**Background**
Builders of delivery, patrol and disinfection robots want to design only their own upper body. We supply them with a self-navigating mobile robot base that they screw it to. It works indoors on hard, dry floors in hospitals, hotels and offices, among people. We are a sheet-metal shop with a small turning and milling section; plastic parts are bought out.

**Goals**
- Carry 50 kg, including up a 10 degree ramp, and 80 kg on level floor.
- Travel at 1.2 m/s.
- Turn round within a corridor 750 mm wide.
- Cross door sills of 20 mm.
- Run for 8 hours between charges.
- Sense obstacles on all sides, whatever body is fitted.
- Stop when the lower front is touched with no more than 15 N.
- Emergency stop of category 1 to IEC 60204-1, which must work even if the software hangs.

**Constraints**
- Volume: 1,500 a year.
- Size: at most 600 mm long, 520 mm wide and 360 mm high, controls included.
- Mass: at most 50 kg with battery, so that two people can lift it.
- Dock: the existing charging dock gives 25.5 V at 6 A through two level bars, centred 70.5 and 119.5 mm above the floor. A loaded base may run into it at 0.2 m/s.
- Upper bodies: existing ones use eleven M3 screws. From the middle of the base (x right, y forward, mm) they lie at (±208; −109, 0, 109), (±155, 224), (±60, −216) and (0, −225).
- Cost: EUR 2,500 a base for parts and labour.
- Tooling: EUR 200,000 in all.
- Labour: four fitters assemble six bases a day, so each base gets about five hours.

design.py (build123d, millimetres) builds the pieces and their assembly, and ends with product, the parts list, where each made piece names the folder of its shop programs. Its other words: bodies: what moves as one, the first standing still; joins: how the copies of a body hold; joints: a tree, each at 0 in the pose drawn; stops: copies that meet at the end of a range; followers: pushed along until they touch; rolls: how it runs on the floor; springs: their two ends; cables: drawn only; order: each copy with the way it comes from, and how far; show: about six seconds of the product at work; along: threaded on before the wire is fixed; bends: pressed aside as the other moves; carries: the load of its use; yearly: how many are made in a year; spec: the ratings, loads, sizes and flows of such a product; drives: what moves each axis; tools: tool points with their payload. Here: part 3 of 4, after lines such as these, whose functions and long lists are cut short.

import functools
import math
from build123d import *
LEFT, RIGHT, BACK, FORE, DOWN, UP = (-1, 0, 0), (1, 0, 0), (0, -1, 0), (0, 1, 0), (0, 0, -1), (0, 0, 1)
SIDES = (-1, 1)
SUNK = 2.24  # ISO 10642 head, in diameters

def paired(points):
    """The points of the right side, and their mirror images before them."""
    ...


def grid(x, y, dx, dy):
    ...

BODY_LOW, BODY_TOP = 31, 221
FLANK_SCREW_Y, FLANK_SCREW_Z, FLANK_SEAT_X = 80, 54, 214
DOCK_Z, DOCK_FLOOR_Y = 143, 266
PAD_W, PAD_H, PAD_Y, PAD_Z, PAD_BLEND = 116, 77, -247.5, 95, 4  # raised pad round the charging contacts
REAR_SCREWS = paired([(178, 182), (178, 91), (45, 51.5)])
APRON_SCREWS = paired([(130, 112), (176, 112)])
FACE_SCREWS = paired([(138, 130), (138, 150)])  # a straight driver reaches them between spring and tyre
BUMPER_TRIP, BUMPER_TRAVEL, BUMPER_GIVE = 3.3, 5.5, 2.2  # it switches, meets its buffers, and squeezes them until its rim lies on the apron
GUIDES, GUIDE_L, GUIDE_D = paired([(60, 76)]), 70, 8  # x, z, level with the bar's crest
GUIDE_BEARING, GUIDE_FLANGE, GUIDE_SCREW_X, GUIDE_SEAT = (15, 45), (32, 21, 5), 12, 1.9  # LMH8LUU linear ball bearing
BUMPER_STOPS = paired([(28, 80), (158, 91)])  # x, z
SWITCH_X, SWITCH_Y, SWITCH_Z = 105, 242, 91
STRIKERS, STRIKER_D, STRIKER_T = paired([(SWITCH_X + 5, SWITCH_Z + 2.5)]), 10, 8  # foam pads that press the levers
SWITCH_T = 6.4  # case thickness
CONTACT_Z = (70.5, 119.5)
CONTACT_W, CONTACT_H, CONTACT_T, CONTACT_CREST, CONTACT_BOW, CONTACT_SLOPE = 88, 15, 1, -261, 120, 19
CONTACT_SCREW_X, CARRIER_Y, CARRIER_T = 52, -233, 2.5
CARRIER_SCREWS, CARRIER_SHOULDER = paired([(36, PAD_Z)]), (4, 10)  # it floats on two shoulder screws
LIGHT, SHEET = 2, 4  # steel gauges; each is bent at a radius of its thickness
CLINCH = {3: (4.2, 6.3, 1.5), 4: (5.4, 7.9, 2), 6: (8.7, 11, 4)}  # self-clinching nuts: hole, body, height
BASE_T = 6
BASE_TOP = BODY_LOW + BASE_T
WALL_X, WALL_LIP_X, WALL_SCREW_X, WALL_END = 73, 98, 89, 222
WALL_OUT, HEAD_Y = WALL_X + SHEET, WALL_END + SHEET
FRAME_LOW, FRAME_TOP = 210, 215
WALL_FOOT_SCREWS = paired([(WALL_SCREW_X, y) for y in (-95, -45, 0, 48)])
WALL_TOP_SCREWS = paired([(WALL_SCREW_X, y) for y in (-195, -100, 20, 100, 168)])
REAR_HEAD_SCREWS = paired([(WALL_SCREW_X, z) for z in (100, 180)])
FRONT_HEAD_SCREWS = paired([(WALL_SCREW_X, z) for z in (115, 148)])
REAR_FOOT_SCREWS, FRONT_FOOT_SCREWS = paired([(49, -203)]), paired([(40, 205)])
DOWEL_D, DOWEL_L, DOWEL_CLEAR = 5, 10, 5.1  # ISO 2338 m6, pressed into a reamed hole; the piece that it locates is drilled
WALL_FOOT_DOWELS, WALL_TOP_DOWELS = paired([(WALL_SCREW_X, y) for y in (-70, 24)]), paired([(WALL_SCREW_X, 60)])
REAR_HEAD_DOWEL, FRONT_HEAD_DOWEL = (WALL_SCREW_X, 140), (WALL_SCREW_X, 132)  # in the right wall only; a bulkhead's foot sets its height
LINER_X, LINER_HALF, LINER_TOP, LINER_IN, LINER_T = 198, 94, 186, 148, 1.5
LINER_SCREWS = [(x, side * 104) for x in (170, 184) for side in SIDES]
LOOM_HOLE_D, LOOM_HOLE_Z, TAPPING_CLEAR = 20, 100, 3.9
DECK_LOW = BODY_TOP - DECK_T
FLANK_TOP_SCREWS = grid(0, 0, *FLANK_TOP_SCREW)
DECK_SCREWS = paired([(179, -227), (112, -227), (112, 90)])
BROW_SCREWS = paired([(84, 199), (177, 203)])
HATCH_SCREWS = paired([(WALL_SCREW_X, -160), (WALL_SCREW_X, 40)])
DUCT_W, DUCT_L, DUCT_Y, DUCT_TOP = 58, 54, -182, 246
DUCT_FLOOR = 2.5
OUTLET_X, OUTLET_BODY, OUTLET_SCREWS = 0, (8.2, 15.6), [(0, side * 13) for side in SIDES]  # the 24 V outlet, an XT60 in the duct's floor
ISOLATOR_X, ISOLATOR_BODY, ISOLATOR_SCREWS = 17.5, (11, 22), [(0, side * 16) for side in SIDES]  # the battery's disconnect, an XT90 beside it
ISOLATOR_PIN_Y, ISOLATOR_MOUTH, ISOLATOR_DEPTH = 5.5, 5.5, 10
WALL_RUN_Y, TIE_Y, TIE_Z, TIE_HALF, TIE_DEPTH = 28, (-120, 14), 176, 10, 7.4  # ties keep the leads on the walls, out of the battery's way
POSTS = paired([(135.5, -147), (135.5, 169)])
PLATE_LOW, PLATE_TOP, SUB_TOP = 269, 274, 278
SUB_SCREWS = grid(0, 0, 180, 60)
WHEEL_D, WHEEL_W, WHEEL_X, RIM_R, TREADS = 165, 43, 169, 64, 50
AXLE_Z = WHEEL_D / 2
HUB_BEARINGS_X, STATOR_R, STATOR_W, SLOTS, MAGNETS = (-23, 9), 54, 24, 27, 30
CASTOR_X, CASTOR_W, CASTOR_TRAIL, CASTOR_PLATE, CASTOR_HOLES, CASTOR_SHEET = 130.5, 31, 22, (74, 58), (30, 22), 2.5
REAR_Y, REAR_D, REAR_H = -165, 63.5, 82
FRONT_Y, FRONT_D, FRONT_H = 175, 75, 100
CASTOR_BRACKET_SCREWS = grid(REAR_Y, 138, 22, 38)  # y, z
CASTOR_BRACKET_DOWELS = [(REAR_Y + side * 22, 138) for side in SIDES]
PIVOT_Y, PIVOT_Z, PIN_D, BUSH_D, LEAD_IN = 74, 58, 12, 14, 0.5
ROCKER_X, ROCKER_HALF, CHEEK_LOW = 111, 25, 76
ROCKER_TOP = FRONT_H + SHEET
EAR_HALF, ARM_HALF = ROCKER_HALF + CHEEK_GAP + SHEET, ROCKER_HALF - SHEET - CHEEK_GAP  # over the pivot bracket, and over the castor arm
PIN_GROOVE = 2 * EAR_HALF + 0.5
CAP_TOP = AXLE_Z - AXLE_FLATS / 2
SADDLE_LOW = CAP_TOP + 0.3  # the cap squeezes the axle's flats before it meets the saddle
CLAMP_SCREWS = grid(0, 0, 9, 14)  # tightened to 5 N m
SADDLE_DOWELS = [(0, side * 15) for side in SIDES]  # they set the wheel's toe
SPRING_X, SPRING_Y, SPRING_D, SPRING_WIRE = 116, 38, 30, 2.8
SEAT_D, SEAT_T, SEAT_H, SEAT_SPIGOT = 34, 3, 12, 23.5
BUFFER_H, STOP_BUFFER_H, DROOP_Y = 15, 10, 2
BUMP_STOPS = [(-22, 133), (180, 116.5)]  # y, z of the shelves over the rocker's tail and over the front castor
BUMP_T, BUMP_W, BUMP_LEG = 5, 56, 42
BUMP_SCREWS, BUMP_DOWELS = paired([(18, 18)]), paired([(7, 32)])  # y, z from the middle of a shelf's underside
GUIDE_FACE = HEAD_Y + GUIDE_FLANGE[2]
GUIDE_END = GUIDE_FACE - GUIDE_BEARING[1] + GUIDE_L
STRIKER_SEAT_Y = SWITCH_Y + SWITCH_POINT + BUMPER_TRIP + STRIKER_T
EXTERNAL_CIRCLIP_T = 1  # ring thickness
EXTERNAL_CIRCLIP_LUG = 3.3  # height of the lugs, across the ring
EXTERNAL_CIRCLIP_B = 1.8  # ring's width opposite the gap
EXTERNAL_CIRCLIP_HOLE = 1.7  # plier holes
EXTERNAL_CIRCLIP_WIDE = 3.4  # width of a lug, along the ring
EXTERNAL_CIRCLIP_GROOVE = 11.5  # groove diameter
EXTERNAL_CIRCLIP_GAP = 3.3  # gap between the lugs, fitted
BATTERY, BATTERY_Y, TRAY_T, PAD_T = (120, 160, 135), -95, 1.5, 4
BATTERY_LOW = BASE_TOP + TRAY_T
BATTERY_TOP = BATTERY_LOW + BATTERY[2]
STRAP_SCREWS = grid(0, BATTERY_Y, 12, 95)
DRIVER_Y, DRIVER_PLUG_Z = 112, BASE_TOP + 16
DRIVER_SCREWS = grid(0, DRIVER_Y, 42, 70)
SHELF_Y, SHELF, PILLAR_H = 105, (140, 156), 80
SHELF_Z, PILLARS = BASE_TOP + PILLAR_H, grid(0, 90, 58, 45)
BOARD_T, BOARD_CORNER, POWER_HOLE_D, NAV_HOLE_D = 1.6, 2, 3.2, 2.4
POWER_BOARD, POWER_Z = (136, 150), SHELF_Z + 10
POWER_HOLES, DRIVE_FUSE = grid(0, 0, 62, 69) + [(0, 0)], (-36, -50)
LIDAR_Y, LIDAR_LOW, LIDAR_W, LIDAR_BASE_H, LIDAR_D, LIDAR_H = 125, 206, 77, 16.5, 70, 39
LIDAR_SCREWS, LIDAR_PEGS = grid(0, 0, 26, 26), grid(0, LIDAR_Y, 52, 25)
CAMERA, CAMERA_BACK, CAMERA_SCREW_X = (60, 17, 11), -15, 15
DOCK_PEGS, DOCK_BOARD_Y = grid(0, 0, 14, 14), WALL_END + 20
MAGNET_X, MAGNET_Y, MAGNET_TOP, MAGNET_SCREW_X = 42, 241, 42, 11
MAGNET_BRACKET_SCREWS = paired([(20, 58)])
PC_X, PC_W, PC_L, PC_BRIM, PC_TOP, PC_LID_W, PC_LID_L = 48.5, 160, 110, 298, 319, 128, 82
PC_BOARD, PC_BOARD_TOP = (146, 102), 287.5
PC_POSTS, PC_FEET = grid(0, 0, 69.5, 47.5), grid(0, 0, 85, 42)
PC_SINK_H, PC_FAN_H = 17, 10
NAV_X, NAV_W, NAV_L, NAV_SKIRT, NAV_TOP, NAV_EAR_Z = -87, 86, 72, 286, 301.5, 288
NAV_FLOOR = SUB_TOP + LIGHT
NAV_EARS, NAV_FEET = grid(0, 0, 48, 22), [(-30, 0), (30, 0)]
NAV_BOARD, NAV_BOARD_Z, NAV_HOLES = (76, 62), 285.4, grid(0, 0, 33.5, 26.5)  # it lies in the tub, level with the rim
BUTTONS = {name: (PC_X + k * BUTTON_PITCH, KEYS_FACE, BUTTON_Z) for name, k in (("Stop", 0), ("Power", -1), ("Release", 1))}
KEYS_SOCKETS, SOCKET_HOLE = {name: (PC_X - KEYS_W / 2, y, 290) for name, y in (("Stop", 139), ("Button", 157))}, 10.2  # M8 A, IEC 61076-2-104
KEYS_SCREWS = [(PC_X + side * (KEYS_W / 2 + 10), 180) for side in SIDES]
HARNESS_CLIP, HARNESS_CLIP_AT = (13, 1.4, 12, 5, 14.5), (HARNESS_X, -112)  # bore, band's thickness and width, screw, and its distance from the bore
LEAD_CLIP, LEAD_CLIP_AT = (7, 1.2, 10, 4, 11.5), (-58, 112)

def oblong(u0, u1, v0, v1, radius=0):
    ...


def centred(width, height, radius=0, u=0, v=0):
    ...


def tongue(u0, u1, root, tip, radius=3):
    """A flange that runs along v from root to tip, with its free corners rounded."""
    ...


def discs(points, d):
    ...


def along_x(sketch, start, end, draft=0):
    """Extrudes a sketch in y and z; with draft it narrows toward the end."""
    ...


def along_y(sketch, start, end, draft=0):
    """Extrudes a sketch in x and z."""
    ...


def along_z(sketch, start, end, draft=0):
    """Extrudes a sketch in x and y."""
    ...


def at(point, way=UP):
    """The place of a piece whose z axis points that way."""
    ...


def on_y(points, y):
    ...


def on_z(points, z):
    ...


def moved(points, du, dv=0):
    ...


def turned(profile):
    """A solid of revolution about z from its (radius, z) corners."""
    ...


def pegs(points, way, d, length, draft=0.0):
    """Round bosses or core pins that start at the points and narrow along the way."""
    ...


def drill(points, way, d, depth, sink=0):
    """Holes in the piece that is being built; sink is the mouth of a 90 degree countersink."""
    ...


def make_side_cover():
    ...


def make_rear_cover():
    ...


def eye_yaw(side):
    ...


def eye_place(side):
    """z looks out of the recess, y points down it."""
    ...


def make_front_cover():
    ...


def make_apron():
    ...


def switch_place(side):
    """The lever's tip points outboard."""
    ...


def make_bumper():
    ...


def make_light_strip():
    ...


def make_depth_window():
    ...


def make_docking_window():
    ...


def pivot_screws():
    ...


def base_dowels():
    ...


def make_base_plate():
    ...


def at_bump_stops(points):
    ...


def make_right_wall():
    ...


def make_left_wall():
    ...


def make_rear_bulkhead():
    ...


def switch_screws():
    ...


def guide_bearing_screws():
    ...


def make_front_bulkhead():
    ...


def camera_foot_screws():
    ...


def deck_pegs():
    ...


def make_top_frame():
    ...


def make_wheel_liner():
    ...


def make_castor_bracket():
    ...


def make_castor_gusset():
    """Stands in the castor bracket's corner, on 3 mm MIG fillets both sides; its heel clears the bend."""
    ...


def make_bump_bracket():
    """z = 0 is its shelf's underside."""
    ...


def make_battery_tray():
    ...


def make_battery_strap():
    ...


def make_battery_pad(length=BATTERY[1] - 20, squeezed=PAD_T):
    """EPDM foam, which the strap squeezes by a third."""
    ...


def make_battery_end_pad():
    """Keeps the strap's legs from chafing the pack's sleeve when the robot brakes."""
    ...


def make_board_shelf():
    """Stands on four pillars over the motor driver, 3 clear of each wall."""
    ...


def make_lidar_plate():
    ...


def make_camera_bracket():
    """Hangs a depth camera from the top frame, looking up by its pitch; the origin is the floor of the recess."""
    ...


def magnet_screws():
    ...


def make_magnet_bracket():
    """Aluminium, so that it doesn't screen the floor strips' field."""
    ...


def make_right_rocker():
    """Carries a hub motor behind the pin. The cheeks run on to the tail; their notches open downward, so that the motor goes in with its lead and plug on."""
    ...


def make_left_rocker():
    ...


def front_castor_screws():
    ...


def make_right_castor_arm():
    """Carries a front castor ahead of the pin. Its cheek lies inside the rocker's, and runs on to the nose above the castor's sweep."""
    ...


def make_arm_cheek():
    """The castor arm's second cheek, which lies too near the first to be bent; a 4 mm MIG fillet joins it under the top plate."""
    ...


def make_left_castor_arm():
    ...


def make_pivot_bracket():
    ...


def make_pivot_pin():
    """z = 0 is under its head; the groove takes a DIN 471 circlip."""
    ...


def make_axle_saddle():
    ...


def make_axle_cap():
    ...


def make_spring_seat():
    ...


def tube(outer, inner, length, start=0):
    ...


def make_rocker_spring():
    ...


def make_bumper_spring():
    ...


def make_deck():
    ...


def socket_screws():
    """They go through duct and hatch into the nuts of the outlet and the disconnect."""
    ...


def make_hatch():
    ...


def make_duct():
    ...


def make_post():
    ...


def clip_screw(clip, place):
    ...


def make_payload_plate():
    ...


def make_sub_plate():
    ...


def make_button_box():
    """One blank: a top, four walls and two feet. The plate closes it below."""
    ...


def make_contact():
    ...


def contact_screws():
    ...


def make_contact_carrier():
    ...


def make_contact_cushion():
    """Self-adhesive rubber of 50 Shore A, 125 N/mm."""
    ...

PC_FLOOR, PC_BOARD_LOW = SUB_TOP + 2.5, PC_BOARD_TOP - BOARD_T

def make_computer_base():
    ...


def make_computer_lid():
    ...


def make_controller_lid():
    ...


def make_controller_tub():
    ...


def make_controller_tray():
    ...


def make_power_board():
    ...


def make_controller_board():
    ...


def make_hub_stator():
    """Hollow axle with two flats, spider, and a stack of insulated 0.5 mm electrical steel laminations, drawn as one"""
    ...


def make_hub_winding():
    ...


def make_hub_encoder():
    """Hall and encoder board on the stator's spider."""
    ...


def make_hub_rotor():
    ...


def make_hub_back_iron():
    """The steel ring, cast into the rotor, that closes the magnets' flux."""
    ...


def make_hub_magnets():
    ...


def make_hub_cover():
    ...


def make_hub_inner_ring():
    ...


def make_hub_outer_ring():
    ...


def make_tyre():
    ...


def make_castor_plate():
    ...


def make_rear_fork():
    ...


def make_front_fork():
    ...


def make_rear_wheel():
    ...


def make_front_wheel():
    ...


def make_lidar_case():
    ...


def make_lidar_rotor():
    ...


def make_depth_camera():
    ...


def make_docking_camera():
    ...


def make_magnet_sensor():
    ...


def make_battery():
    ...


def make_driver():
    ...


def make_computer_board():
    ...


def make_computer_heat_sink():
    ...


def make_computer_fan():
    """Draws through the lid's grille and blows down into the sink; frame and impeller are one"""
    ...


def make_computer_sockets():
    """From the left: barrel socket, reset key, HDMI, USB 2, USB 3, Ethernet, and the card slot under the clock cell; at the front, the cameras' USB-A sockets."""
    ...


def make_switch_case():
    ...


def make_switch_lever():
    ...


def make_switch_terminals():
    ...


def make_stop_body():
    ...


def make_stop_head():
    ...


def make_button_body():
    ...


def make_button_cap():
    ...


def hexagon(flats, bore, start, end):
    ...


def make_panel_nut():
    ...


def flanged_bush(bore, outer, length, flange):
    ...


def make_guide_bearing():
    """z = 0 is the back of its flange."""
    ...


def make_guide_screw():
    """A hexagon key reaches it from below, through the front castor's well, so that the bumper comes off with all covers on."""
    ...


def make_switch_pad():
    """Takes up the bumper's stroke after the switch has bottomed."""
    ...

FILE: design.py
def make_external_circlip_ring():
    inner = EXTERNAL_CIRCLIP_GROOVE / 2  # it sits on the groove's floor
    across = EXTERNAL_CIRCLIP_GAP / 2 + EXTERNAL_CIRCLIP_WIDE / 2  # from the middle to a plier hole
    with BuildPart() as ring:
        with BuildSketch() as flat:
            with Locations((0, 0.2 * EXTERNAL_CIRCLIP_B)):
                Circle(inner + 0.8 * EXTERNAL_CIRCLIP_B)  # off centre: the ring thins towards its lugs
            with Locations((-across, -0.6 * inner), (across, -0.6 * inner)):
                Rectangle(EXTERNAL_CIRCLIP_WIDE, inner + EXTERNAL_CIRCLIP_LUG, align=(Align.CENTER, Align.MAX))
            Circle(inner + EXTERNAL_CIRCLIP_LUG, mode=Mode.INTERSECT)
            Circle(inner, mode=Mode.SUBTRACT)
            Rectangle(EXTERNAL_CIRCLIP_GAP, inner + 2 * EXTERNAL_CIRCLIP_LUG, align=(Align.CENTER, Align.MAX), mode=Mode.SUBTRACT)
            fillet(flat.vertices(), 0.15 * EXTERNAL_CIRCLIP_B)
            down = math.sqrt((inner + EXTERNAL_CIRCLIP_LUG - EXTERNAL_CIRCLIP_HOLE) ** 2 - across**2)
            with Locations((-across, -down), (across, -down)):
                Circle(EXTERNAL_CIRCLIP_HOLE / 2, mode=Mode.SUBTRACT)  # for the pliers
        extrude(amount=EXTERNAL_CIRCLIP_T)
    return ring.part


def make_buffer():
    return turned([(0, 7), (3, 7), (3, 0), (10, 0), (10, 2), (8, BUFFER_H, 1), (0, BUFFER_H)])


def make_stop_buffer():
    return turned([(0, -6), (2.5, -6), (3, -5.5), (3, 0), (10, 0), (10, 2), (8, STOP_BUFFER_H, 1), (0, STOP_BUFFER_H)])


def make_pillar():
    with BuildPart() as pillar:
        add(hexagon(7, 0, 0, PILLAR_H))
        add(turned([(0, -BASE_T), (1.6, -BASE_T), (2, 0.4 - BASE_T), (2, 0), (0, 0)]))
        drill([(0, 0, PILLAR_H)], DOWN, 4, 8)
    return pillar.part

def shoulder_screw(d, length, thread_d, thread_l, head_d, head_h, key):
    """z = 0 is the shoulder's end."""
    r, tip, top, neck = d / 2 - 0.02, thread_d / 2, length + head_h, 0.4 * thread_d
    with BuildPart() as screw:
        add(turned([(0, -thread_l), (0.8 * tip, -thread_l), (tip, 0.2 * tip - thread_l), (tip, -neck), (0.75 * tip, -neck), (0.75 * tip, 0),
                    (r - 0.04 * d, 0), (r, 0.04 * d), (r, length), (head_d / 2, length), (head_d / 2, top), (0, top)]))
        add(hexagon(key, 0, top - 0.6 * head_h, top), mode=Mode.SUBTRACT)
    return screw.part


def make_carrier_screw():
    return shoulder_screw(*CARRIER_SHOULDER, 3, 7, 7, 3, 2)


def make_outlet():
    """XT60 panel socket; z = 0 is the front of its flange, which holds two M3 nuts."""
    with BuildPart() as socket:
        add([along_z(centred(15, 34, 3), 0, -4), along_z(centred(*OUTLET_BODY, 1.5), -9, 5.5), *pegs([(0, side * 3.6, -9) for side in SIDES], DOWN, 4.3, 4)])
        drill([(0, side * 3.6, 5.5) for side in SIDES], DOWN, 3.5, 7)
        drill(on_z(OUTLET_SCREWS, 0), DOWN, 3, 4)
    return socket.part


def isolator_nose(less):
    return centred(ISOLATOR_BODY[0] - less, ISOLATOR_BODY[1] - less, 1)


def make_isolator_socket():
    """XT90 panel socket in the battery's plus lead; z = 0 is the front of its flange, which holds two M3 nuts."""
    pins, floor = [(0, side * ISOLATOR_PIN_Y) for side in SIDES], ISOLATOR_MOUTH - ISOLATOR_DEPTH
    with BuildPart() as socket:
        add([along_z(centred(16, 40, 3), 0, -4), along_z(centred(*ISOLATOR_BODY, 2), -11, ISOLATOR_MOUTH), *pegs(on_z(pins, -11), DOWN, 6, 5)])
        add(along_z(isolator_nose(2), ISOLATOR_MOUTH, floor), mode=Mode.SUBTRACT)
        add(pegs(on_z(pins, floor), UP, 4.5, 8))
        drill(on_z(ISOLATOR_SCREWS, 0), DOWN, 3, 4)
    return socket.part


def make_isolator_key():
    """XT90-S plug with its poles bridged under the cap. It is pulled by its bow, through the payload plate's window or under the plate."""
    floor, cap = ISOLATOR_MOUTH - ISOLATOR_DEPTH, ISOLATOR_MOUTH + 11
    with BuildPart() as key:
        add([along_z(isolator_nose(2.2), floor, ISOLATOR_MOUTH), along_z(centred(*ISOLATOR_BODY, 2), ISOLATOR_MOUTH, cap)])
        add(along_x(tongue(-10, 10, cap, cap + 11, 5) - tongue(-7.5, 7.5, cap, cap + 8.5, 2.5), -2, 2))
        drill([(0, side * ISOLATOR_PIN_Y, floor) for side in SIDES], UP, 4.5, 9)
    return key.part


def round_socket(pins):
    """M8 panel socket; z = 0 is the back of its flange."""
    with BuildPart() as socket:
        add(turned([(0, -12), (5, -12), (5, 0), (6.5, 0), (6.5, 2.6), (6.1, 3), (4, 3), (4, -4), (2.7, -4), (2.7, 2.5), (0, 2.5)]))
        with BuildSketch(Plane.XY.offset(-15)):
            with PolarLocations(1.75, pins):
                Circle(0.7)
        extrude(amount=3)
        with BuildSketch(Plane.XY.offset(2.5)):
            with PolarLocations(1.75, pins):
                Circle(0.5)
        extrude(amount=-6, mode=Mode.SUBTRACT)
    return socket.part


def make_socket_nut():
    return hexagon(12, 10, -LIGHT - 2.5, -LIGHT)


def p_clip(d, t, width, screw, reach):
    """Drawn closed; the leads run along y."""
    eye, end = [(0, d / 2 + t)], reach + width / 2
    with BuildPart() as clip:
        add(along_y(discs(eye, d + 2 * t) + oblong(0, end, 0, 2 * t) - discs(eye, d), -width / 2, width / 2))
        fillet(clip.edges().filter_by(Axis.Z).group_by(Axis.X)[-1], 0.4 * width)
        drill([(reach, 0, 0)], UP, screw + 0.4, 2 * t)
    return clip.part


def make_cable_tie():
    """Drawn closed through the right wall and round the leads on its inside."""
    inside = WALL_X - TIE_DEPTH
    with BuildPart() as tie:
        add(along_y(oblong(inside - 1.2, WALL_OUT + 1.2, -TIE_HALF - 1.2, TIE_HALF + 1.2, 1.2) - oblong(inside, WALL_OUT, -TIE_HALF, TIE_HALF), -1.8, 1.8))
        add(along_x(centred(6.2, 6.4, 1.2, v=TIE_HALF - 3), WALL_OUT, WALL_OUT + 4.6))
    return tie.part


def snap_bush(hole, panel):
    """Guards a cable from the edge of a hole; four barbed fingers hold it. z = 0 is under its head."""
    r, tip = hole / 2, -panel - 3
    with BuildPart() as bush:
        add(turned([(r - 1.4, 1.4, 0.6), (r + 1.5, 1.4, 0.6), (r + 1.5, 0), (r - 0.05, 0), (r - 0.05, -panel), (r + 0.4, -panel), (r - 0.5, tip), (r - 1.4, tip)]))
        with BuildSketch():
            Rectangle(2 * hole, 1.5)
            Rectangle(1.5, 2 * hole)
        extrude(amount=tip, mode=Mode.SUBTRACT)
    return bush.part


def make_ring_lug():
    with BuildPart() as terminal:
        with BuildSketch():
            Circle(3.3)
            add(oblong(0, 5.3, -1.7, 1.7))
            Circle(1.6, mode=Mode.SUBTRACT)
        extrude(amount=0.8)
        add(along_x(discs([(0, 2)], 4) - discs([(0, 2)], 2.4), 4.7, 9.5))
    return terminal.part


@functools.cache
def standard(name):
    """A standard fastener, by its name in the parts list."""
    kind, size = name.split()
    d, *length = [float(v) for v in size.lstrip("M").split("x")]
    if kind == "STANDOFF":
        return tube({3: 4.2, 4: 7.1}[d], d, length[0])
    if kind == "CLINCH":
        hole, body, height = CLINCH[d]
        return turned([(d / 2, -0.9), (hole / 2, -0.9), (hole / 2, 0), (body / 2, 0), (body / 2, height), (d / 2, height)])
    if kind == "STUD":
        return turned([(0, 0), (d / 2, 0), (d / 2, length[0] - 0.12 * d), (0.38 * d, length[0]), (0, length[0])])
    if kind == "ISO2338":
        return turned([(0, 0), (d / 2 - 0.2, 0), (d / 2, 0.8), (d / 2, length[0] - 0.8), (d / 2 - 0.2, length[0]), (0, length[0])])
    if kind == "INSERT":
        return tube(d + 1, d, length[0], -length[0])
    if kind == "ISO4032":
        return hexagon({3: 5.5}[d], d, 0, 0.8 * d)
    if kind == "ISO7040":
        flats, body, height = {6: (10, 5.2, 7)}[d]
        with BuildPart() as nut:
            add([hexagon(flats, d, 0, body), tube(0.94 * flats, d, height - body, body)])
        return nut.part
    r, tip = d / 2, -length[0]
    cap = {2: 3.8, 3: 5.5, 4: 7, 5: 8.5, 6: 10}.get(d, 0) / 2
    head, top, key = {"ISO4762": ([(r, 0), (cap, 0), (cap, 0.9 * d), (cap - 0.1 * d, d)], d, 0.8 * d),
                      "ISO7380": ([(r, 0), (0.95 * d, 0), (0.95 * d, 0.08 * d), (0.7 * d, 0.55 * d, 0.4 * d)], 0.55 * d, 0.62 * d),
                      "ISO10642": ([(r, r - SUNK * r), (SUNK * r, 0)], 0, 0.62 * d),
                      "TAPPING": ([(r, 0), (0.95 * d, 0), (0.95 * d, 0.45 * d), (0.62 * d, 0.83 * d)], 0.83 * d, 0.55 * d)}[kind]
    point = [(0.1 * d, tip), (r, tip + 0.8 * d)] if kind == "TAPPING" else [(0.4 * d, tip), (r, tip + 0.1 * d)]
    with BuildPart() as screw:
        add(turned([(0, tip), *point, *head, (0, top)]))
        add(hexagon(key, 0, top - 0.42 * d, top), mode=Mode.SUBTRACT)
    return screw.part


# ---------------------------------------------------------------- places

def sided(place):
    """A place on the right, turned round to the left first."""
    return [Rot(0, 0, 180) * place, place]


def facing(points, way):
    return [at(p, way) for p in points]


def outward(points, x, way=1):
    """On both sides, at that distance from the middle; z points outboard, or inboard."""
    return [at((side * x, y, z), (side * way, 0, 0)) for side in SIDES for y, z in points]


def hubs(shift=0):
    return sided(Pos(WHEEL_X + shift, 0, AXLE_Z))


def castors(y, z):
    return [Pos(side * CASTOR_X, y, z) for side in SIDES]


def on_rockers(y, z):
    return [Pos(side * ROCKER_X, y, z) for side in SIDES]


def camera_place(side):
    return eye_place(side) * Pos(0, 0, CAMERA_BACK)


BUTTON_PLACES = {name: at(point, FORE) for name, point in BUTTONS.items()}
SOCKET_PLACES = {name: at(point, LEFT) for name, point in KEYS_SOCKETS.items()}
BUMP_PLACES = [Pos(0, y, z) * place for place in sided(Location()) for y, z in BUMP_STOPS]
LUG_Y = CARRIER_Y + CARRIER_T + 2.4  # each lug lies between two nuts, so that no plastic carries its pressure
DOWEL = f"ISO2338 {DOWEL_D}x{DOWEL_L}"

# Machine screws go in with medium thread locker; those that touch ABS or PC, which it would crack, have a dry nylon patch instead.
FASTENERS = {
    "Base dowel": (DOWEL, facing(on_z(base_dowels(), BODY_LOW), UP)),
    "Top frame dowel": (DOWEL, facing(on_z(WALL_TOP_DOWELS, FRAME_LOW - SHEET), UP)),
    "Rear bulkhead dowel": (DOWEL, facing(on_y([REAR_HEAD_DOWEL], SHEET - WALL_END), BACK)),
    "Front bulkhead dowel": (DOWEL, facing(on_y([FRONT_HEAD_DOWEL], WALL_END - SHEET), FORE)),
    "Bracket dowel": (DOWEL, outward(CASTOR_BRACKET_DOWELS + at_bump_stops(BUMP_DOWELS), WALL_X)),
    "Saddle dowel": (DOWEL, facing(on_z(paired(moved(SADDLE_DOWELS, ROCKER_X)), ROCKER_TOP - DOWEL_L), UP)),
    "Wall foot screw": ("ISO10642 M4x10", facing(on_z(WALL_FOOT_SCREWS, BODY_LOW), DOWN)),
    "Bulkhead foot screw": ("ISO7380 M4x10", facing(on_z(REAR_FOOT_SCREWS + FRONT_FOOT_SCREWS, BASE_TOP + SHEET), UP)),
    "Rear bulkhead screw": ("ISO7380 M4x8", facing(on_y(REAR_HEAD_SCREWS, -HEAD_Y), BACK)),
    "Front bulkhead screw": ("ISO7380 M4x8", facing(on_y(FRONT_HEAD_SCREWS, HEAD_Y), FORE)),
    "Top frame screw": ("ISO7380 M4x10", facing(on_z(WALL_TOP_SCREWS, FRAME_TOP), UP)),
    "Castor bracket screw": ("ISO7380 M4x8", outward(CASTOR_BRACKET_SCREWS, WALL_OUT + SHEET)),
    "Rear stop screw": ("ISO7380 M4x10", outward(moved(BUMP_SCREWS, *BUMP_STOPS[0]), WALL_OUT + BUMP_T)),
    "Front stop screw": ("ISO7380 M4x10", outward(moved(BUMP_SCREWS, *BUMP_STOPS[1]), WALL_OUT + BUMP_T)),
    "Shelf screw": ("ISO7380 M4x8", facing(on_z(PILLARS, SHELF_Z + LIGHT), UP)),
    "Rear castor nut": ("CLINCH M6", facing(on_z(paired(grid(CASTOR_X, REAR_Y, *CASTOR_HOLES)), REAR_H + SHEET), UP)),
    "Front castor nut": ("ISO7040 M6", facing(on_z(paired(front_castor_screws()), FRONT_H - CASTOR_SHEET), DOWN)),
    "Rear castor screw": ("ISO7380 M6x12", facing(on_z(paired(grid(CASTOR_X, REAR_Y, *CASTOR_HOLES)), REAR_H - CASTOR_SHEET), DOWN)),
    "Front castor screw": ("ISO7380 M6x16", facing(on_z(paired(front_castor_screws()), ROCKER_TOP), UP)),
    "Pivot bracket screw": ("ISO10642 M4x10", facing(on_z(pivot_screws(), BODY_LOW), DOWN)),
    "Clamp screw": ("ISO4762 M6x40", facing(on_z(paired(moved(CLAMP_SCREWS, ROCKER_X)), ROCKER_TOP), UP)),
    "Lower seat screw": ("ISO4762 M4x16", facing(paired([(SPRING_X, SPRING_Y, ROCKER_TOP + SEAT_H)]), UP)),
    "Upper seat screw": ("ISO4762 M4x16", facing(paired([(SPRING_X, SPRING_Y, FRAME_LOW - SEAT_H)]), DOWN)),
    "Liner nut": ("CLINCH M3", outward([(side * FLANK_SCREW_Y, FLANK_SCREW_Z) for side in SIDES], LINER_X - LINER_T, -1)),
    "Liner screw": ("ISO7380 M4x6", facing(on_z(paired(LINER_SCREWS), BASE_TOP + LINER_T), UP)),
    "Strap screw": ("ISO7380 M4x8", facing(on_z(STRAP_SCREWS, BATTERY_LOW + TRAY_T), UP)),
    "Driver screw": ("ISO7380 M4x8", facing(on_z(DRIVER_SCREWS, BASE_TOP + 3), UP)),
    "Board standoff": ("STANDOFF M3x10", facing(on_z(moved(POWER_HOLES, 0, SHELF_Y), SHELF_Z), UP)),
    "Power board screw": ("ISO7380 M3x6", facing(on_z(moved(POWER_HOLES, 0, SHELF_Y), POWER_Z + BOARD_T), UP)),
    "Docking standoff": ("STANDOFF M3x20", facing(on_y(moved(DOCK_PEGS, 0, DOCK_Z), WALL_END), FORE)),
    "Docking camera screw": ("ISO7380 M3x6", facing(on_y(moved(DOCK_PEGS, 0, DOCK_Z), DOCK_BOARD_Y + BOARD_T), FORE)),
    "Magnet bracket screw": ("ISO7380 M4x6", facing(on_y(MAGNET_BRACKET_SCREWS, HEAD_Y + LIGHT), FORE)),
    "Magnet sensor screw": ("ISO7380 M3x6", facing(on_z(magnet_screws(), MAGNET_TOP + LIGHT), UP)),
    "Switch screw": ("ISO4762 M2x10", facing(on_z(switch_screws(), SWITCH_Z + SWITCH_T), UP)),
    "Guide bearing screw": ("ISO4762 M3x6", facing(on_y(guide_bearing_screws(), HEAD_Y + GUIDE_SEAT), FORE)),
    "Bumper buffer screw": ("ISO7380 M6x10", facing(on_y(BUMPER_STOPS, WALL_END), BACK)),
    "Bumper insert": ("INSERT M6x12", facing(on_y(GUIDES, GUIDE_END), BACK)),
    "Apron screw": ("TAPPING 3.5x13", facing(on_y(APRON_SCREWS, WALL_END), BACK)),
    "Front cover screw": ("TAPPING 3.5x13", facing(on_y(FACE_SCREWS, WALL_END), BACK)),
    "Deck standoff": ("STANDOFF M4x8", facing(on_z(deck_pegs(), FRAME_LOW), UP)),
    "Deck screw": ("ISO10642 M4x10", facing(on_z(DECK_SCREWS, BODY_TOP), UP)),
    "Side cover top screw": ("ISO10642 M4x12", facing(on_z(FLANK_TOP_SCREWS, BODY_TOP), UP)),
    "Brow screw": ("ISO10642 M4x10", facing(on_z(BROW_SCREWS, BODY_TOP), UP)),
    "Hatch screw": ("ISO10642 M4x10", facing(on_z(HATCH_SCREWS, BODY_TOP), UP)),
    "Lidar standoff": ("STANDOFF M3x6", facing(on_z(LIDAR_PEGS, LIDAR_LOW - LIGHT), UP)),
    "Lidar screw": ("ISO7380 M3x6", facing(on_z(moved(LIDAR_SCREWS, 0, LIDAR_Y), LIDAR_LOW - LIGHT), DOWN)),
    "Lidar plate screw": ("ISO7380 M3x10", facing(on_z(LIDAR_PEGS, FRAME_TOP), UP)),
    "Camera screw": ("ISO7380 M3x6", [camera_place(side) * at((k * CAMERA_SCREW_X, 0, -LIGHT), DOWN) for side in SIDES for k in SIDES]),
    "Camera bracket nut": ("CLINCH M3", facing(on_z(camera_foot_screws(), FRAME_LOW - LIGHT), DOWN)),
    "Camera bracket screw": ("ISO7380 M3x10", facing(on_z(camera_foot_screws(), FRAME_TOP), UP)),
    "Contact stud": ("STUD M3x12", facing(on_y(contact_screws(), CARRIER_Y - CONTACT_T), FORE)),
    "Contact nut": ("ISO4032 M3", facing(on_y(contact_screws(), CARRIER_Y + CARRIER_T), FORE)),
    "Lug nut": ("ISO4032 M3", facing([(CONTACT_SCREW_X, LUG_Y + 0.8, z) for z in CONTACT_Z], FORE)),
    "Rear cover screw": ("ISO4762 M3x6", facing(on_y(REAR_SCREWS, -HEAD_Y - 2.5), BACK)),
    "Side cover screw": ("ISO7380 M3x20", outward([(side * FLANK_SCREW_Y, FLANK_SCREW_Z) for side in SIDES], FLANK_SEAT_X)),
    "Post foot screw": ("ISO4762 M6x16", facing(on_z(POSTS, FRAME_LOW), DOWN)),
    "Plate screw": ("ISO10642 M6x16", facing(on_z(POSTS, PLATE_TOP), UP)),
    "Sub-plate screw": ("ISO10642 M4x8", facing(on_z(SUB_SCREWS, SUB_TOP), UP)),
    "Computer foot screw": ("ISO10642 M3x6", facing(on_z(moved(PC_FEET, PC_X), SUB_TOP + 3), UP)),
    "Computer lid screw": ("TAPPING 2.9x19", facing(on_z(moved(PC_POSTS, PC_X), PC_BRIM), UP)),
    "Controller standoff": ("STANDOFF M3x10", facing(on_z(moved(NAV_EARS, NAV_X), SUB_TOP), UP)),
    "Controller foot screw": ("ISO7380 M3x8", facing(on_z(moved(NAV_FEET, NAV_X), NAV_FLOOR + 2.5), UP)),
    "Controller board screw": ("TAPPING 2.2x6.5", facing(on_z(moved(NAV_HOLES, NAV_X), NAV_BOARD_Z + BOARD_T), UP)),
    "Controller lid screw": ("ISO10642 M3x8", facing(on_z(moved(NAV_EARS, NAV_X), NAV_EAR_Z + 2.5), UP)),
    "Button box screw": ("ISO7380 M4x6", facing(on_z(KEYS_SCREWS, PLATE_TOP + LIGHT), UP)),
    "Harness clip screw": ("ISO7380 M5x8", facing(on_z([clip_screw(HARNESS_CLIP, HARNESS_CLIP_AT)], PLATE_TOP + 2 * HARNESS_CLIP[1]), UP)),
    "Lead clip screw": ("ISO7380 M4x6", facing(on_z([clip_screw(LEAD_CLIP, LEAD_CLIP_AT)], PLATE_TOP + 2 * LEAD_CLIP[1]), UP)),
    "Duct screw": ("ISO7380 M3x10", facing(on_z(socket_screws(), BODY_TOP + DUCT_FLOOR), UP)),
}


def placed(piece, places):
    return [piece.moved(place) for place in places]


def fasteners(name):
    return placed(standard(FASTENERS[name][0]), FASTENERS[name][1])


if __name__ == "__main__":
    assembly = Compound(children=[
        Location() * make_base_plate(),  # Base plate-1
        Location() * make_left_wall(),  # Left wall-1
        Location() * make_right_wall(),  # Right wall-1
        Location() * make_rear_bulkhead(),  # Rear bulkhead-1
        Location() * make_front_bulkhead(),  # Front bulkhead-1
        Location() * make_top_frame(),  # Top frame-1
        *placed(make_wheel_liner(), sided(Location())),  # Wheel liner
        *placed(make_castor_bracket(), [Pos(0, REAR_Y, 0) * p for p in sided(Location())]),  # Castor bracket
        *placed(make_castor_gusset(), [Pos(0, REAR_Y, 0) * p for p in sided(Location())]),  # Castor gusset
        *placed(make_bump_bracket(), BUMP_PLACES),  # Bump bracket
        Location() * make_left_rocker(),  # Left rocker-1
        Location() * make_right_rocker(),  # Right rocker-1
        Location() * make_left_castor_arm(),  # Left castor arm-1
        Location() * make_right_castor_arm(),  # Right castor arm-1
        *placed(make_arm_cheek(), [Pos(side * (ROCKER_X + ARM_HALF - SHEET / 2), 0, 0) for side in SIDES]),  # Arm cheek
        *placed(make_pivot_bracket(), on_rockers(PIVOT_Y, BASE_TOP)),  # Pivot bracket
        *placed(make_pivot_pin(), outward([(PIVOT_Y, PIVOT_Z)], ROCKER_X - EAR_HALF)),  # Pivot pin
        *placed(make_external_circlip_ring(), outward([(PIVOT_Y, PIVOT_Z)], ROCKER_X - EAR_HALF + PIN_GROOVE)),  # Circlip
        *placed(flanged_bush(PIN_D, BUSH_D, SHEET + 1, 20), [at((side * ROCKER_X + k * half, PIVOT_Y, PIVOT_Z), (k, 0, 0))
                                                             for side in SIDES for half in (ROCKER_HALF, ARM_HALF) for k in SIDES]),  # Pivot bush
        *placed(make_axle_saddle(), on_rockers(0, SADDLE_LOW)),  # Axle saddle
        *placed(make_axle_cap(), on_rockers(0, CAP_TOP)),  # Axle cap
        *placed(make_spring_seat(), facing(paired([(SPRING_X, SPRING_Y, ROCKER_TOP)]), UP) + facing(paired([(SPRING_X, SPRING_Y, FRAME_LOW)]), DOWN)),  # Spring seat
        *placed(make_rocker_spring(), facing(paired([(SPRING_X, SPRING_Y, ROCKER_TOP + SEAT_T)]), UP)),  # Rocker spring
        *placed(make_stop_buffer(), [place * at((ROCKER_X, 0, 0), DOWN) for place in BUMP_PLACES] + on_rockers(DROOP_Y, BASE_TOP)),  # Stop buffer
        *placed(make_buffer(), facing(on_y(BUMPER_STOPS, HEAD_Y), FORE)),  # Buffer
        *placed(make_hub_stator(), hubs()),  # Hub stator
        *placed(make_hub_winding(), hubs()),  # Hub winding
        *placed(make_hub_encoder(), hubs()),  # Hub encoder
        *placed(make_hub_inner_ring(), [hubs(x)[k] for k in (0, 1) for x in HUB_BEARINGS_X]),  # Hub bearing inner ring
        *placed(make_hub_outer_ring(), [hubs(x)[k] for k in (0, 1) for x in HUB_BEARINGS_X]),  # Hub bearing outer ring
        *placed(make_hub_rotor(), hubs()),  # Hub rotor
        *placed(make_hub_back_iron(), hubs()),  # Hub back iron
        *placed(make_hub_magnets(), hubs()),  # Hub magnets
        *placed(make_hub_cover(), hubs()),  # Hub cover
        *placed(make_tyre(), hubs()),  # Tyre
        *placed(make_castor_plate(), castors(REAR_Y, REAR_H)),  # Rear castor plate
        *placed(make_rear_fork(), castors(REAR_Y, REAR_H)),  # Rear castor fork
        *placed(make_rear_wheel(), castors(REAR_Y + CASTOR_TRAIL, REAR_D / 2)),  # Rear castor wheel
        *placed(make_castor_plate(), [place * Rot(0, 0, 90) for place in castors(FRONT_Y, FRONT_H)]),  # Front castor plate
        *placed(make_front_fork(), castors(FRONT_Y, FRONT_H)),  # Front castor fork
        *placed(make_front_wheel(), castors(FRONT_Y + CASTOR_TRAIL, FRONT_D / 2)),  # Front castor wheel
        Location() * make_battery_tray(),  # Battery tray-1
        Location((0, BATTERY_Y, BATTERY_LOW)) * make_battery(),  # Battery-1
        Location((0, BATTERY_Y, BATTERY_TOP)) * make_battery_pad(),  # Battery pad-1
        Location((0, BATTERY_Y - BATTERY[1] / 2, BATTERY_LOW + BATTERY[2] / 2), (90, 0, 0)) * make_battery_end_pad(),  # Battery end pad-1
        Location((0, BATTERY_Y + BATTERY[1] / 2, BATTERY_LOW + BATTERY[2] / 2), (-90, 0, 0)) * make_battery_end_pad(),  # Battery end pad-2
        Location() * make_battery_strap(),  # Battery strap-1
        Location((0, DRIVER_Y, BASE_TOP)) * make_driver(),  # Motor driver-1
        *placed(make_pillar(), facing(on_z(PILLARS, BASE_TOP), UP)),  # Shelf pillar
        Location() * make_board_shelf(),  # Board shelf-1
        Location((0, SHELF_Y, POWER_Z)) * make_power_board(),  # Power board-1
        Location() * make_lidar_plate(),  # Lidar plate-1
        Location((0, LIDAR_Y, LIDAR_LOW)) * make_lidar_case(),  # Lidar case-1
        Location((0, LIDAR_Y, LIDAR_LOW)) * make_lidar_rotor(),  # Lidar rotor-1
        *placed(make_camera_bracket(), [eye_yaw(side) for side in SIDES]),  # Camera bracket
        *placed(make_depth_camera(), [camera_place(side) for side in SIDES]),  # Depth camera
        at((0, DOCK_BOARD_Y, DOCK_Z), FORE) * make_docking_camera(),  # Docking camera-1
        Location() * make_magnet_bracket(),  # Magnet bracket-1
        *placed(make_magnet_sensor(), facing(paired([(MAGNET_X, MAGNET_Y, MAGNET_TOP)]), UP)),  # Magnetic sensor
        *placed(snap_bush(LOOM_HOLE_D, SHEET), facing([(0, HEAD_Y, z) for z in (LOOM_HOLE_Z, DOCK_Z)], FORE)),  # Bulkhead grommet
        *placed(make_switch_case(), [switch_place(side) for side in SIDES]),  # Bumper switch
        *placed(make_switch_lever(), [switch_place(side) for side in SIDES]),  # Switch lever
        *placed(make_switch_terminals(), [switch_place(side) for side in SIDES]),  # Switch terminals
        Location() * make_bumper(),  # Bumper-1
        *placed(make_switch_pad(), facing(on_y(STRIKERS, STRIKER_SEAT_Y), BACK)),  # Switch pad
        *placed(make_guide_bearing(), facing(on_y(GUIDES, HEAD_Y), FORE)),  # Guide bearing
        *placed(make_guide_screw(), facing(on_y(GUIDES, GUIDE_END), BACK)),  # Guide screw
        *placed(make_bumper_spring(), facing(on_y(GUIDES, GUIDE_FACE), FORE)),  # Bumper spring
        Location() * make_apron(),  # Apron-1
        Location() * make_front_cover(),  # Front cover-1
        Location() * make_light_strip(),  # Light strip-1
        *placed(make_depth_window(), [eye_place(side) for side in SIDES]),  # Depth window
        at((0, DOCK_FLOOR_Y, DOCK_Z), FORE) * make_docking_window(),  # Docking window-1
        Location() * make_rear_cover(),  # Rear cover-1
        *placed(make_side_cover(), sided(Location())),  # Side cover
        Location() * make_contact_carrier(),  # Contact carrier-1
        *placed(make_contact_cushion(), facing([(0, -HEAD_Y, z) for z in CONTACT_Z], BACK)),  # Contact cushion
        *placed(make_carrier_screw(), facing(on_y(CARRIER_SCREWS, -HEAD_Y), BACK)),  # Carrier screw
        *placed(make_contact(), [Pos(0, 0, z) for z in CONTACT_Z]),  # Charging contact
        *placed(make_ring_lug(), [at((CONTACT_SCREW_X, LUG_Y, z), FORE) * Rot(0, 0, 180) for z in CONTACT_Z]),  # Ring lug
        Location() * make_deck(),  # Deck-1
        Location() * make_hatch(),  # Hatch-1
        Location((0, DUCT_Y, BODY_TOP)) * make_duct(),  # Cable duct-1
        *placed(make_post(), facing(on_z(POSTS, FRAME_TOP), UP)),  # Post
        Location() * make_payload_plate(),  # Payload plate-1
        Location() * make_sub_plate(),  # Sub-plate-1
        Location((PC_X, 0, 0)) * make_computer_base(),  # Computer base-1
        Location((PC_X, 0, PC_BOARD_LOW)) * make_computer_board(),  # Computer board-1
        Location((PC_X, 0, PC_BOARD_TOP)) * make_computer_sockets(),  # Computer sockets-1
        Location((PC_X + 3, 0, PC_BOARD_TOP + 1.2)) * make_computer_heat_sink(),  # Computer heat sink-1

        Location((PC_X + 3, 0, PC_BOARD_TOP + 1.2 + PC_SINK_H)) * make_computer_fan(),  # Computer fan-1
        Location((PC_X, 0, 0)) * make_computer_lid(),  # Computer lid-1
        Location((NAV_X, 0, 0)) * make_controller_tray(),  # Controller tray-1
        Location((NAV_X, 0, 0)) * make_controller_tub(),  # Controller tub-1
        Location((NAV_X, 0, NAV_BOARD_Z)) * make_controller_board(),  # Controller board-1
        Location((NAV_X, 0, 0)) * make_controller_lid(),  # Controller lid-1
        Location() * make_button_box(),  # Button box-1
        SOCKET_PLACES["Stop"] * round_socket(4),  # Stop socket-1
        SOCKET_PLACES["Stop"] * make_socket_nut(),  # Stop socket nut-1
        SOCKET_PLACES["Button"] * round_socket(3),  # Button socket-1
        SOCKET_PLACES["Button"] * make_socket_nut(),  # Button socket nut-1
        Location((*HARNESS_CLIP_AT, PLATE_TOP)) * p_clip(*HARNESS_CLIP),  # Harness clip-1
        Location((*LEAD_CLIP_AT, PLATE_TOP)) * p_clip(*LEAD_CLIP),  # Lead clip-1
        Location((ISOLATOR_X, DUCT_Y, DECK_LOW)) * make_isolator_socket(),  # Disconnect socket-1
        Location((ISOLATOR_X, DUCT_Y, DECK_LOW)) * make_isolator_key(),  # Disconnect key-1
        Location((OUTLET_X, DUCT_Y, DECK_LOW)) * make_outlet(),  # Outlet-1
        *placed(make_cable_tie(), [Pos(0, y, TIE_Z) * place for place in sided(Location()) for y in TIE_Y]),  # Cable tie
        BUTTON_PLACES["Stop"] * make_stop_body(),  # Stop button body-1
        BUTTON_PLACES["Stop"] * make_stop_head(),  # Stop button head-1
        BUTTON_PLACES["Stop"] * make_panel_nut(),  # Stop button nut-1
        *placed(make_button_body(), [BUTTON_PLACES["Power"], BUTTON_PLACES["Release"]]),  # Push button body
        *placed(make_button_cap(), [BUTTON_PLACES["Power"], BUTTON_PLACES["Release"]]),  # Push button cap
        *placed(make_panel_nut(), [BUTTON_PLACES["Power"], BUTTON_PLACES["Release"]]),  # Push button nut
        *fasteners("Base dowel"),  # Base dowel
        *fasteners("Top frame dowel"),  # Top frame dowel
        *fasteners("Rear bulkhead dowel"),  # Rear bulkhead dowel
        *fasteners("Front bulkhead dowel"),  # Front bulkhead dowel
        *fasteners("Bracket dowel"),  # Bracket dowel
        *fasteners("Saddle dowel"),  # Saddle dowel
        *fasteners("Wall foot screw"),  # Wall foot screw
        *fasteners("Bulkhead foot screw"),  # Bulkhead foot screw
        *fasteners("Rear bulkhead screw"),  # Rear bulkhead screw
        *fasteners("Front bulkhead screw"),  # Front bulkhead screw
        *fasteners("Top frame screw"),  # Top frame screw
        *fasteners("Castor bracket screw"),  # Castor bracket screw
        *fasteners("Rear stop screw"),  # Rear stop screw
        *fasteners("Front stop screw"),  # Front stop screw
        *fasteners("Shelf screw"),  # Shelf screw
        *fasteners("Rear castor nut"),  # Rear castor nut
        *fasteners("Front castor nut"),  # Front castor nut
        *fasteners("Rear castor screw"),  # Rear castor screw
        *fasteners("Front castor screw"),  # Front castor screw
        *fasteners("Pivot bracket screw"),  # Pivot bracket screw
        *fasteners("Clamp screw"),  # Clamp screw
        *fasteners("Lower seat screw"),  # Lower seat screw
        *fasteners("Upper seat screw"),  # Upper seat screw
        *fasteners("Liner nut"),  # Liner nut
        *fasteners("Liner screw"),  # Liner screw
        *fasteners("Strap screw"),  # Strap screw
        *fasteners("Driver screw"),  # Driver screw
        *fasteners("Board standoff"),  # Board standoff
        *fasteners("Power board screw"),  # Power board screw
        *fasteners("Docking standoff"),  # Docking standoff
        *fasteners("Docking camera screw"),  # Docking camera screw
        *fasteners("Magnet bracket screw"),  # Magnet bracket screw
        *fasteners("Magnet sensor screw"),  # Magnet sensor screw
        *fasteners("Switch screw"),  # Switch screw
        *fasteners("Guide bearing screw"),  # Guide bearing screw
        *fasteners("Bumper buffer screw"),  # Bumper buffer screw
        *fasteners("Bumper insert"),  # Bumper insert
        *fasteners("Apron screw"),  # Apron screw
        *fasteners("Front cover screw"),  # Front cover screw
        *fasteners("Deck standoff"),  # Deck standoff
        *fasteners("Deck screw"),  # Deck screw
        *fasteners("Side cover top screw"),  # Side cover top screw
        *fasteners("Brow screw"),  # Brow screw
        *fasteners("Hatch screw"),  # Hatch screw
        *fasteners("Duct screw"),  # Duct screw
        *fasteners("Lidar standoff"),  # Lidar standoff
        *fasteners("Lidar screw"),  # Lidar screw
        *fasteners("Lidar plate screw"),  # Lidar plate screw
        *fasteners("Camera screw"),  # Camera screw
        *fasteners("Camera bracket nut"),  # Camera bracket nut
        *fasteners("Camera bracket screw"),  # Camera bracket screw
        *fasteners("Contact stud"),  # Contact stud
        *fasteners("Contact nut"),  # Contact nut
        *fasteners("Lug nut"),  # Lug nut
        *fasteners("Rear cover screw"),  # Rear cover screw
        *fasteners("Side cover screw"),  # Side cover screw
        *fasteners("Post foot screw"),  # Post foot screw
        *fasteners("Plate screw"),  # Plate screw
        *fasteners("Sub-plate screw"),  # Sub-plate screw
        *fasteners("Computer foot screw"),  # Computer foot screw
        *fasteners("Computer lid screw"),  # Computer lid screw
        *fasteners("Controller standoff"),  # Controller standoff
        *fasteners("Controller foot screw"),  # Controller foot screw
        *fasteners("Controller board screw"),  # Controller board screw
        *fasteners("Controller lid screw"),  # Controller lid screw
        *fasteners("Button box screw"),  # Button box screw
        *fasteners("Harness clip screw"),  # Harness clip screw
        *fasteners("Lead clip screw"),  # Lead clip screw
    ])


# ---------------------------------------------------------------- product

def made(name, material, finish, **more):
    return {name: {"folder": name.lower().replace(" ", "_").replace("-", "_"), "material": material, "finish": finish, **more}}


def unit(title, *parts, **more):
    """The parts of one bought unit: name, material, finish, grams, and threads if it has any."""
    return {name: {"bought": title, "material": material, "finish": finish, "grams": grams, **more, **({"threads": threads[0]} if threads else {})}
            for name, material, finish, grams, *threads in parts}


def thread(male, d, pitch, points, start, end):
    return [{"male": male, "d": d, "pitch": pitch, "from": [x, y, start], "to": [x, y, end]} for x, y in points]


def copies(name, *numbers):
    return [f"{name}-{n}" for n in numbers or range(1, len(FASTENERS[name][1]) + 1)]


def on_side(k, *names):
    """The copies on the left (1) or the right (2)."""
    counts = {"Hub bearing inner ring": 2, "Hub bearing outer ring": 2, **{name: len(places) // 2 for name, (_, places) in FASTENERS.items()}}
    return [f"{name}-{(k - 1) * counts.get(name, 1) + n + 1}" for name in names for n in range(counts.get(name, 1))]


def put(names, way=UP, travel=60):
    return {"put": [names] if isinstance(names, str) else names, "from": list(way), "travel": travel}


def drive_in(name, k=0, travel=22):
    """All fasteners of that name, or those of one side, all along the axis of the first."""
    names = on_side(k, name) if k else copies(name)
    way = FASTENERS[name][1][int(names[0].rpartition("-")[2]) - 1].z_axis.direction
    return put(names, [round(v, 5) for v in (-way if FASTENERS[name][0].startswith(("STANDOFF", "STUD")) else way)], travel)


def group(name, steps, way=UP, travel=250, path=None):
    return [{"group": name, "steps": steps}, {"put": [f"@{name}"], "path": path} if path else put(f"@{name}", way, travel)]


HANDS = ((1, -1, "left"), (2, 1, "right"))
HUB_FIXED = ("Hub stator", "Hub winding", "Hub encoder", "Hub bearing inner ring")
HUB_TURNING = ("Hub rotor", "Hub back iron", "Hub magnets", "Hub cover", "Hub bearing outer ring", "Tyre")
WALL_DOWELS, HEAD_DOWELS = ("Top frame dowel", "Bracket dowel"), ("Rear bulkhead dowel", "Front bulkhead dowel")
CASTOR_PARTS = ("plate", "fork", "wheel")
CASTORS = (("rear", REAR_Y, REAR_D), ("front", FRONT_Y, FRONT_D))
STEEL, BLACK, CASE = "mild steel S235", "#2a2a2c paint", "#6a6a6c plastic"
COVER = "#3d3d3f plastic"


def bushes(k):
    """Those of the rocker, and those of the castor arm."""
    return copies("Pivot bush", 4 * k - 3, 4 * k - 2), copies("Pivot bush", 4 * k - 1, 4 * k)


def press_in(pair):
    return [put(pair[0], LEFT, 15), put(pair[1], RIGHT, 15)]


def castor(end, k):
    return put([f"{end} castor {part}-{k}" for part in CASTOR_PARTS], DOWN, 110)


def drive_unit(k, side, hand):
    out, inward, nuts = (side, 0, 0), (-side, 0, 0), on_side(k, "Front castor nut")
    return group(f"{hand} drive", [
        put(f"{hand.title()} rocker-1"), *press_in(bushes(k)[0]),
        *group(f"{hand} castor arm", [put(f"{hand.title()} castor arm-1"), put(f"Arm cheek-{k}", DOWN), *press_in(bushes(k)[1]), castor("Front", k),
                                      drive_in("Front castor screw", k), put(nuts[::2], DOWN, 100), {"put": nuts[1::2], "path": [[0, 0, -10], [0, 40, 0]]}], FORE, 40),
        put(f"Pivot bracket-{k}", DOWN), put(f"Pivot pin-{k}", inward, 75), put(f"Circlip-{k}", out, 10),
        *group(f"{hand} saddle", [put(f"Axle saddle-{k}"), drive_in("Saddle dowel", k)], DOWN, 70),
        put(on_side(k, *HUB_FIXED, *HUB_TURNING), DOWN, 130), put(f"Axle cap-{k}", DOWN, 100), drive_in("Clamp screw", k, 42),
        put(f"Spring seat-{k}"), drive_in("Lower seat screw", k)], path=[[0, 0, 5], [side * 160, 0, 0]]) + [drive_in("Pivot bracket screw", k)]


def bump_stop(end, k, side):
    n = 2 * k - (end == "Rear")
    return group(f"bump stop {n}", [put(f"Bump bracket-{n}"), put(f"Stop buffer-{n}", DOWN, 20)], (side, 0, 0), 130) + [drive_in(f"{end} stop screw", k)]


def camera_unit(k, side):
    return group(f"camera {k}", [put(f"Camera bracket-{k}"), drive_in("Camera bracket nut", k), put(f"Depth camera-{k}", tuple(eye_place(side).z_axis.direction)), drive_in("Camera screw", k)], DOWN, 60)


ORDER = [
    {"put": ["Base plate-1"]}, drive_in("Base dowel"),
    *[step for k, _, hand in HANDS for step in group(f"{hand} wall", [put(f"{hand.title()} wall-1"), *[drive_in(name, k) for name in WALL_DOWELS],
                                                                     *[drive_in(name) for name in HEAD_DOWELS if hand == "right"]], UP, 200)],
    drive_in("Wall foot screw"),
    put("Rear bulkhead-1", BACK), drive_in("Rear bulkhead screw"),
    *group("front bulkhead", [
        put("Front bulkhead-1"), drive_in("Docking standoff"), put(copies("Bulkhead grommet", 1, 2), FORE, 15),
        put(copies("Guide bearing", 1, 2), FORE, 50), drive_in("Guide bearing screw"), put(copies("Buffer", 1, 2, 3, 4), FORE, 20), drive_in("Bumper buffer screw"),
        *[put([f"Bumper switch-{k}", f"Switch lever-{k}", f"Switch terminals-{k}"], UP, 90) for k in (1, 2)], drive_in("Switch screw"),
        *group("magnetic sensors", [put("Magnet bracket-1"), put(copies("Magnetic sensor", 1, 2), DOWN), drive_in("Magnet sensor screw")], FORE, 40),
        drive_in("Magnet bracket screw"), put("Docking camera-1", FORE), drive_in("Docking camera screw")], FORE, 60),
    drive_in("Front bulkhead screw"), drive_in("Bulkhead foot screw"), put(copies("Stop buffer", 5, 6), UP, 20),
    *[step for k, side, hand in HANDS for step in [
        *group(f"{hand} castor bracket", [put(f"Castor bracket-{k}"), put(f"Castor gusset-{k}", UP, 110), drive_in("Rear castor nut", k)], (side, 0, 0), 130),
        drive_in("Castor bracket screw", k), castor("Rear", k), *bump_stop("Rear", k, side), *drive_unit(k, side, hand), *bump_stop("Front", k, side)]],
    drive_in("Rear castor screw", travel=110),
    put("Apron-1", FORE, 90), drive_in("Apron screw"), put(copies("Bumper spring", 1, 2), FORE),
    *group("bumper", [put("Bumper-1"), drive_in("Bumper insert"), put(copies("Switch pad", 1, 2), BACK, 30)], FORE, 60), put(copies("Guide screw", 1, 2), BACK, 85),
    put("Motor driver-1", UP, 200), drive_in("Driver screw"),
    put(copies("Shelf pillar", 1, 2, 3, 4), UP, 20), *group("shelf", [put("Board shelf-1"), drive_in("Board standoff")], UP, 130), drive_in("Shelf screw"),
    put("Power board-1", UP, 130), drive_in("Power board screw"), put("Battery tray-1", UP, 200),
    put(copies("Rocker spring", 1, 2), UP, 120),
    *group("top frame", [
        put("Top frame-1"), drive_in("Deck standoff"), put(copies("Post", 1, 2, 3, 4)), drive_in("Post foot screw"),
        put(copies("Spring seat", 3, 4), DOWN), drive_in("Upper seat screw"),
        *group("lidar", [put("Lidar plate-1"), drive_in("Lidar standoff"), put(["Lidar case-1", "Lidar rotor-1"]), drive_in("Lidar screw")], DOWN, 70),
        drive_in("Lidar plate screw"), *camera_unit(1, -1), *camera_unit(2, 1), drive_in("Camera bracket screw")], UP, 80),
    drive_in("Top frame screw"),  # the fixture's two toggle clamps hold the frame down on the springs meanwhile
    {"put": copies("Cable tie", 1, 2, 3, 4), "in_place": "tied"},
    *group("front cover", [put("Front cover-1"), *[put(f"Depth window-{k}", tuple(eye_place(side).z_axis.direction)) for k, side, _ in HANDS],
                           put("Docking window-1", FORE), put("Light strip-1", FORE)], FORE, 110),
    drive_in("Front cover screw"), drive_in("Brow screw"),
    *[step for k, side, hand in HANDS for step in group(f"{hand} liner", [put(f"Wheel liner-{k}"), drive_in("Liner nut", k)], (side, 0, 0), 90)], drive_in("Liner screw"),
    put(copies("Contact cushion", 1, 2), BACK, 30),
    *group("contacts", [put("Contact carrier-1"),
                        *[step for k in (1, 2) for step in group(f"contact {k}", [put(f"Charging contact-{k}"), put(copies("Contact stud", k, k + 2), BACK, 15)], BACK, 40)],
                        drive_in("Contact nut"), put(copies("Ring lug", 1, 2), FORE, 15), drive_in("Lug nut")], BACK, 40),
    put(copies("Carrier screw", 1, 2), BACK, 22), put("Rear cover-1", BACK, 90), drive_in("Rear cover screw"),
    *[step for k, side, _ in HANDS for step in [put(f"Side cover-{k}", (side, 0, 0)), drive_in("Side cover screw", k)]],
    put("Deck-1", UP, 70), drive_in("Deck screw"), drive_in("Side cover top screw"),
    *group("battery", [put("Battery-1"), put("Battery pad-1"), put("Battery end pad-1", BACK), put("Battery end pad-2", FORE)], UP, 200),
    put("Battery strap-1", UP, 200), drive_in("Strap screw"),
    *group("hatch", [put("Hatch-1"), put("Cable duct-1"), put("Outlet-1", DOWN), put(["Disconnect socket-1", "Disconnect key-1"], DOWN), drive_in("Duct screw")], UP, 90),
    drive_in("Hatch screw"),
    put("Payload plate-1"), drive_in("Plate screw"), put("Sub-plate-1"), drive_in("Sub-plate screw"),
    *group("buttons", [put("Button box-1"), put(["Stop button body-1", "Stop button head-1"], FORE), *[put([f"Push button body-{k}", f"Push button cap-{k}"], FORE) for k in (1, 2)],
                       {"put": ["Stop button nut-1", *copies("Push button nut", 1, 2)], "path": [[0, -36, 0], [0, 0, -40]]},
                       put(["Stop socket-1", "Button socket-1"], LEFT, 20), {"put": ["Stop socket nut-1", "Button socket nut-1"], "path": [[16, 0, 0], [0, 0, -30]]}], UP, 60),
    drive_in("Button box screw"), put(["Harness clip-1", "Lead clip-1"], UP, 30), drive_in("Harness clip screw"), drive_in("Lead clip screw"),
    put("Computer base-1"), drive_in("Computer foot screw"), put(["Computer board-1", "Computer sockets-1", "Computer heat sink-1", "Computer fan-1"]),
    put("Computer lid-1"), drive_in("Computer lid screw"),
    *group("controller tray", [put("Controller tray-1"), drive_in("Controller standoff")], UP, 60), put("Controller tub-1"), drive_in("Controller foot screw"),
    put("Controller board-1"), drive_in("Controller board screw"), put("Controller lid-1"), drive_in("Controller lid screw"),
]

BODIES = {"frame": [], "bumper": ["Bumper-1", *copies("Bumper insert"), *copies("Guide screw", 1, 2), *copies("Switch pad", 1, 2)], "lidar rotor": ["Lidar rotor-1"],
          "stop head": ["Stop button head-1"], "power cap": ["Push button cap-1"], "release cap": ["Push button cap-2"], "disconnect key": ["Disconnect key-1"],
          "contacts": ["Contact carrier-1", *copies("Charging contact", 1, 2), *copies("Ring lug", 1, 2), *copies("Contact stud"), *copies("Contact nut"), *copies("Lug nut")]}
CARRIER_TRAVEL = -HEAD_Y - CARRIER_Y - CARRIER_T
JOINTS = [
    # The bumper rolls in two long ball bearings, so it neither cocks nor swings, and trips at the same force wherever it is struck
    {"name": "bumper", "type": "slide", "on": "frame", "moves": "bumper", "at": [0, HEAD_Y, GUIDES[0][1]], "axis": BACK, "range": [0, BUMPER_TRAVEL]},
    {"name": "lidar", "type": "hinge", "on": "frame", "moves": "lidar rotor", "at": [0, LIDAR_Y, LIDAR_LOW + 12], "axis": UP},
    {"name": "contacts", "type": "slide", "on": "frame", "moves": "contacts", "at": [0, CARRIER_Y, PAD_Z], "axis": FORE, "range": [0, CARRIER_TRAVEL]},
    {"name": "disconnect", "type": "slide", "on": "frame", "moves": "disconnect key", "at": [ISOLATOR_X, DUCT_Y, DECK_LOW], "axis": UP, "range": [0, DUCT_TOP - DECK_LOW + ISOLATOR_DEPTH - ISOLATOR_MOUTH], "comes_out": True},
    *[{"name": f"{name.lower()} button", "type": "slide", "on": "frame", "moves": body, "at": BUTTONS[name], "axis": BACK, "range": [0, travel]}
      for name, body, travel in (("Stop", "stop head", 4.2), ("Power", "power cap", 2.5), ("Release", "release cap", 2.5))],  # the stop head latches, and is twisted free
]
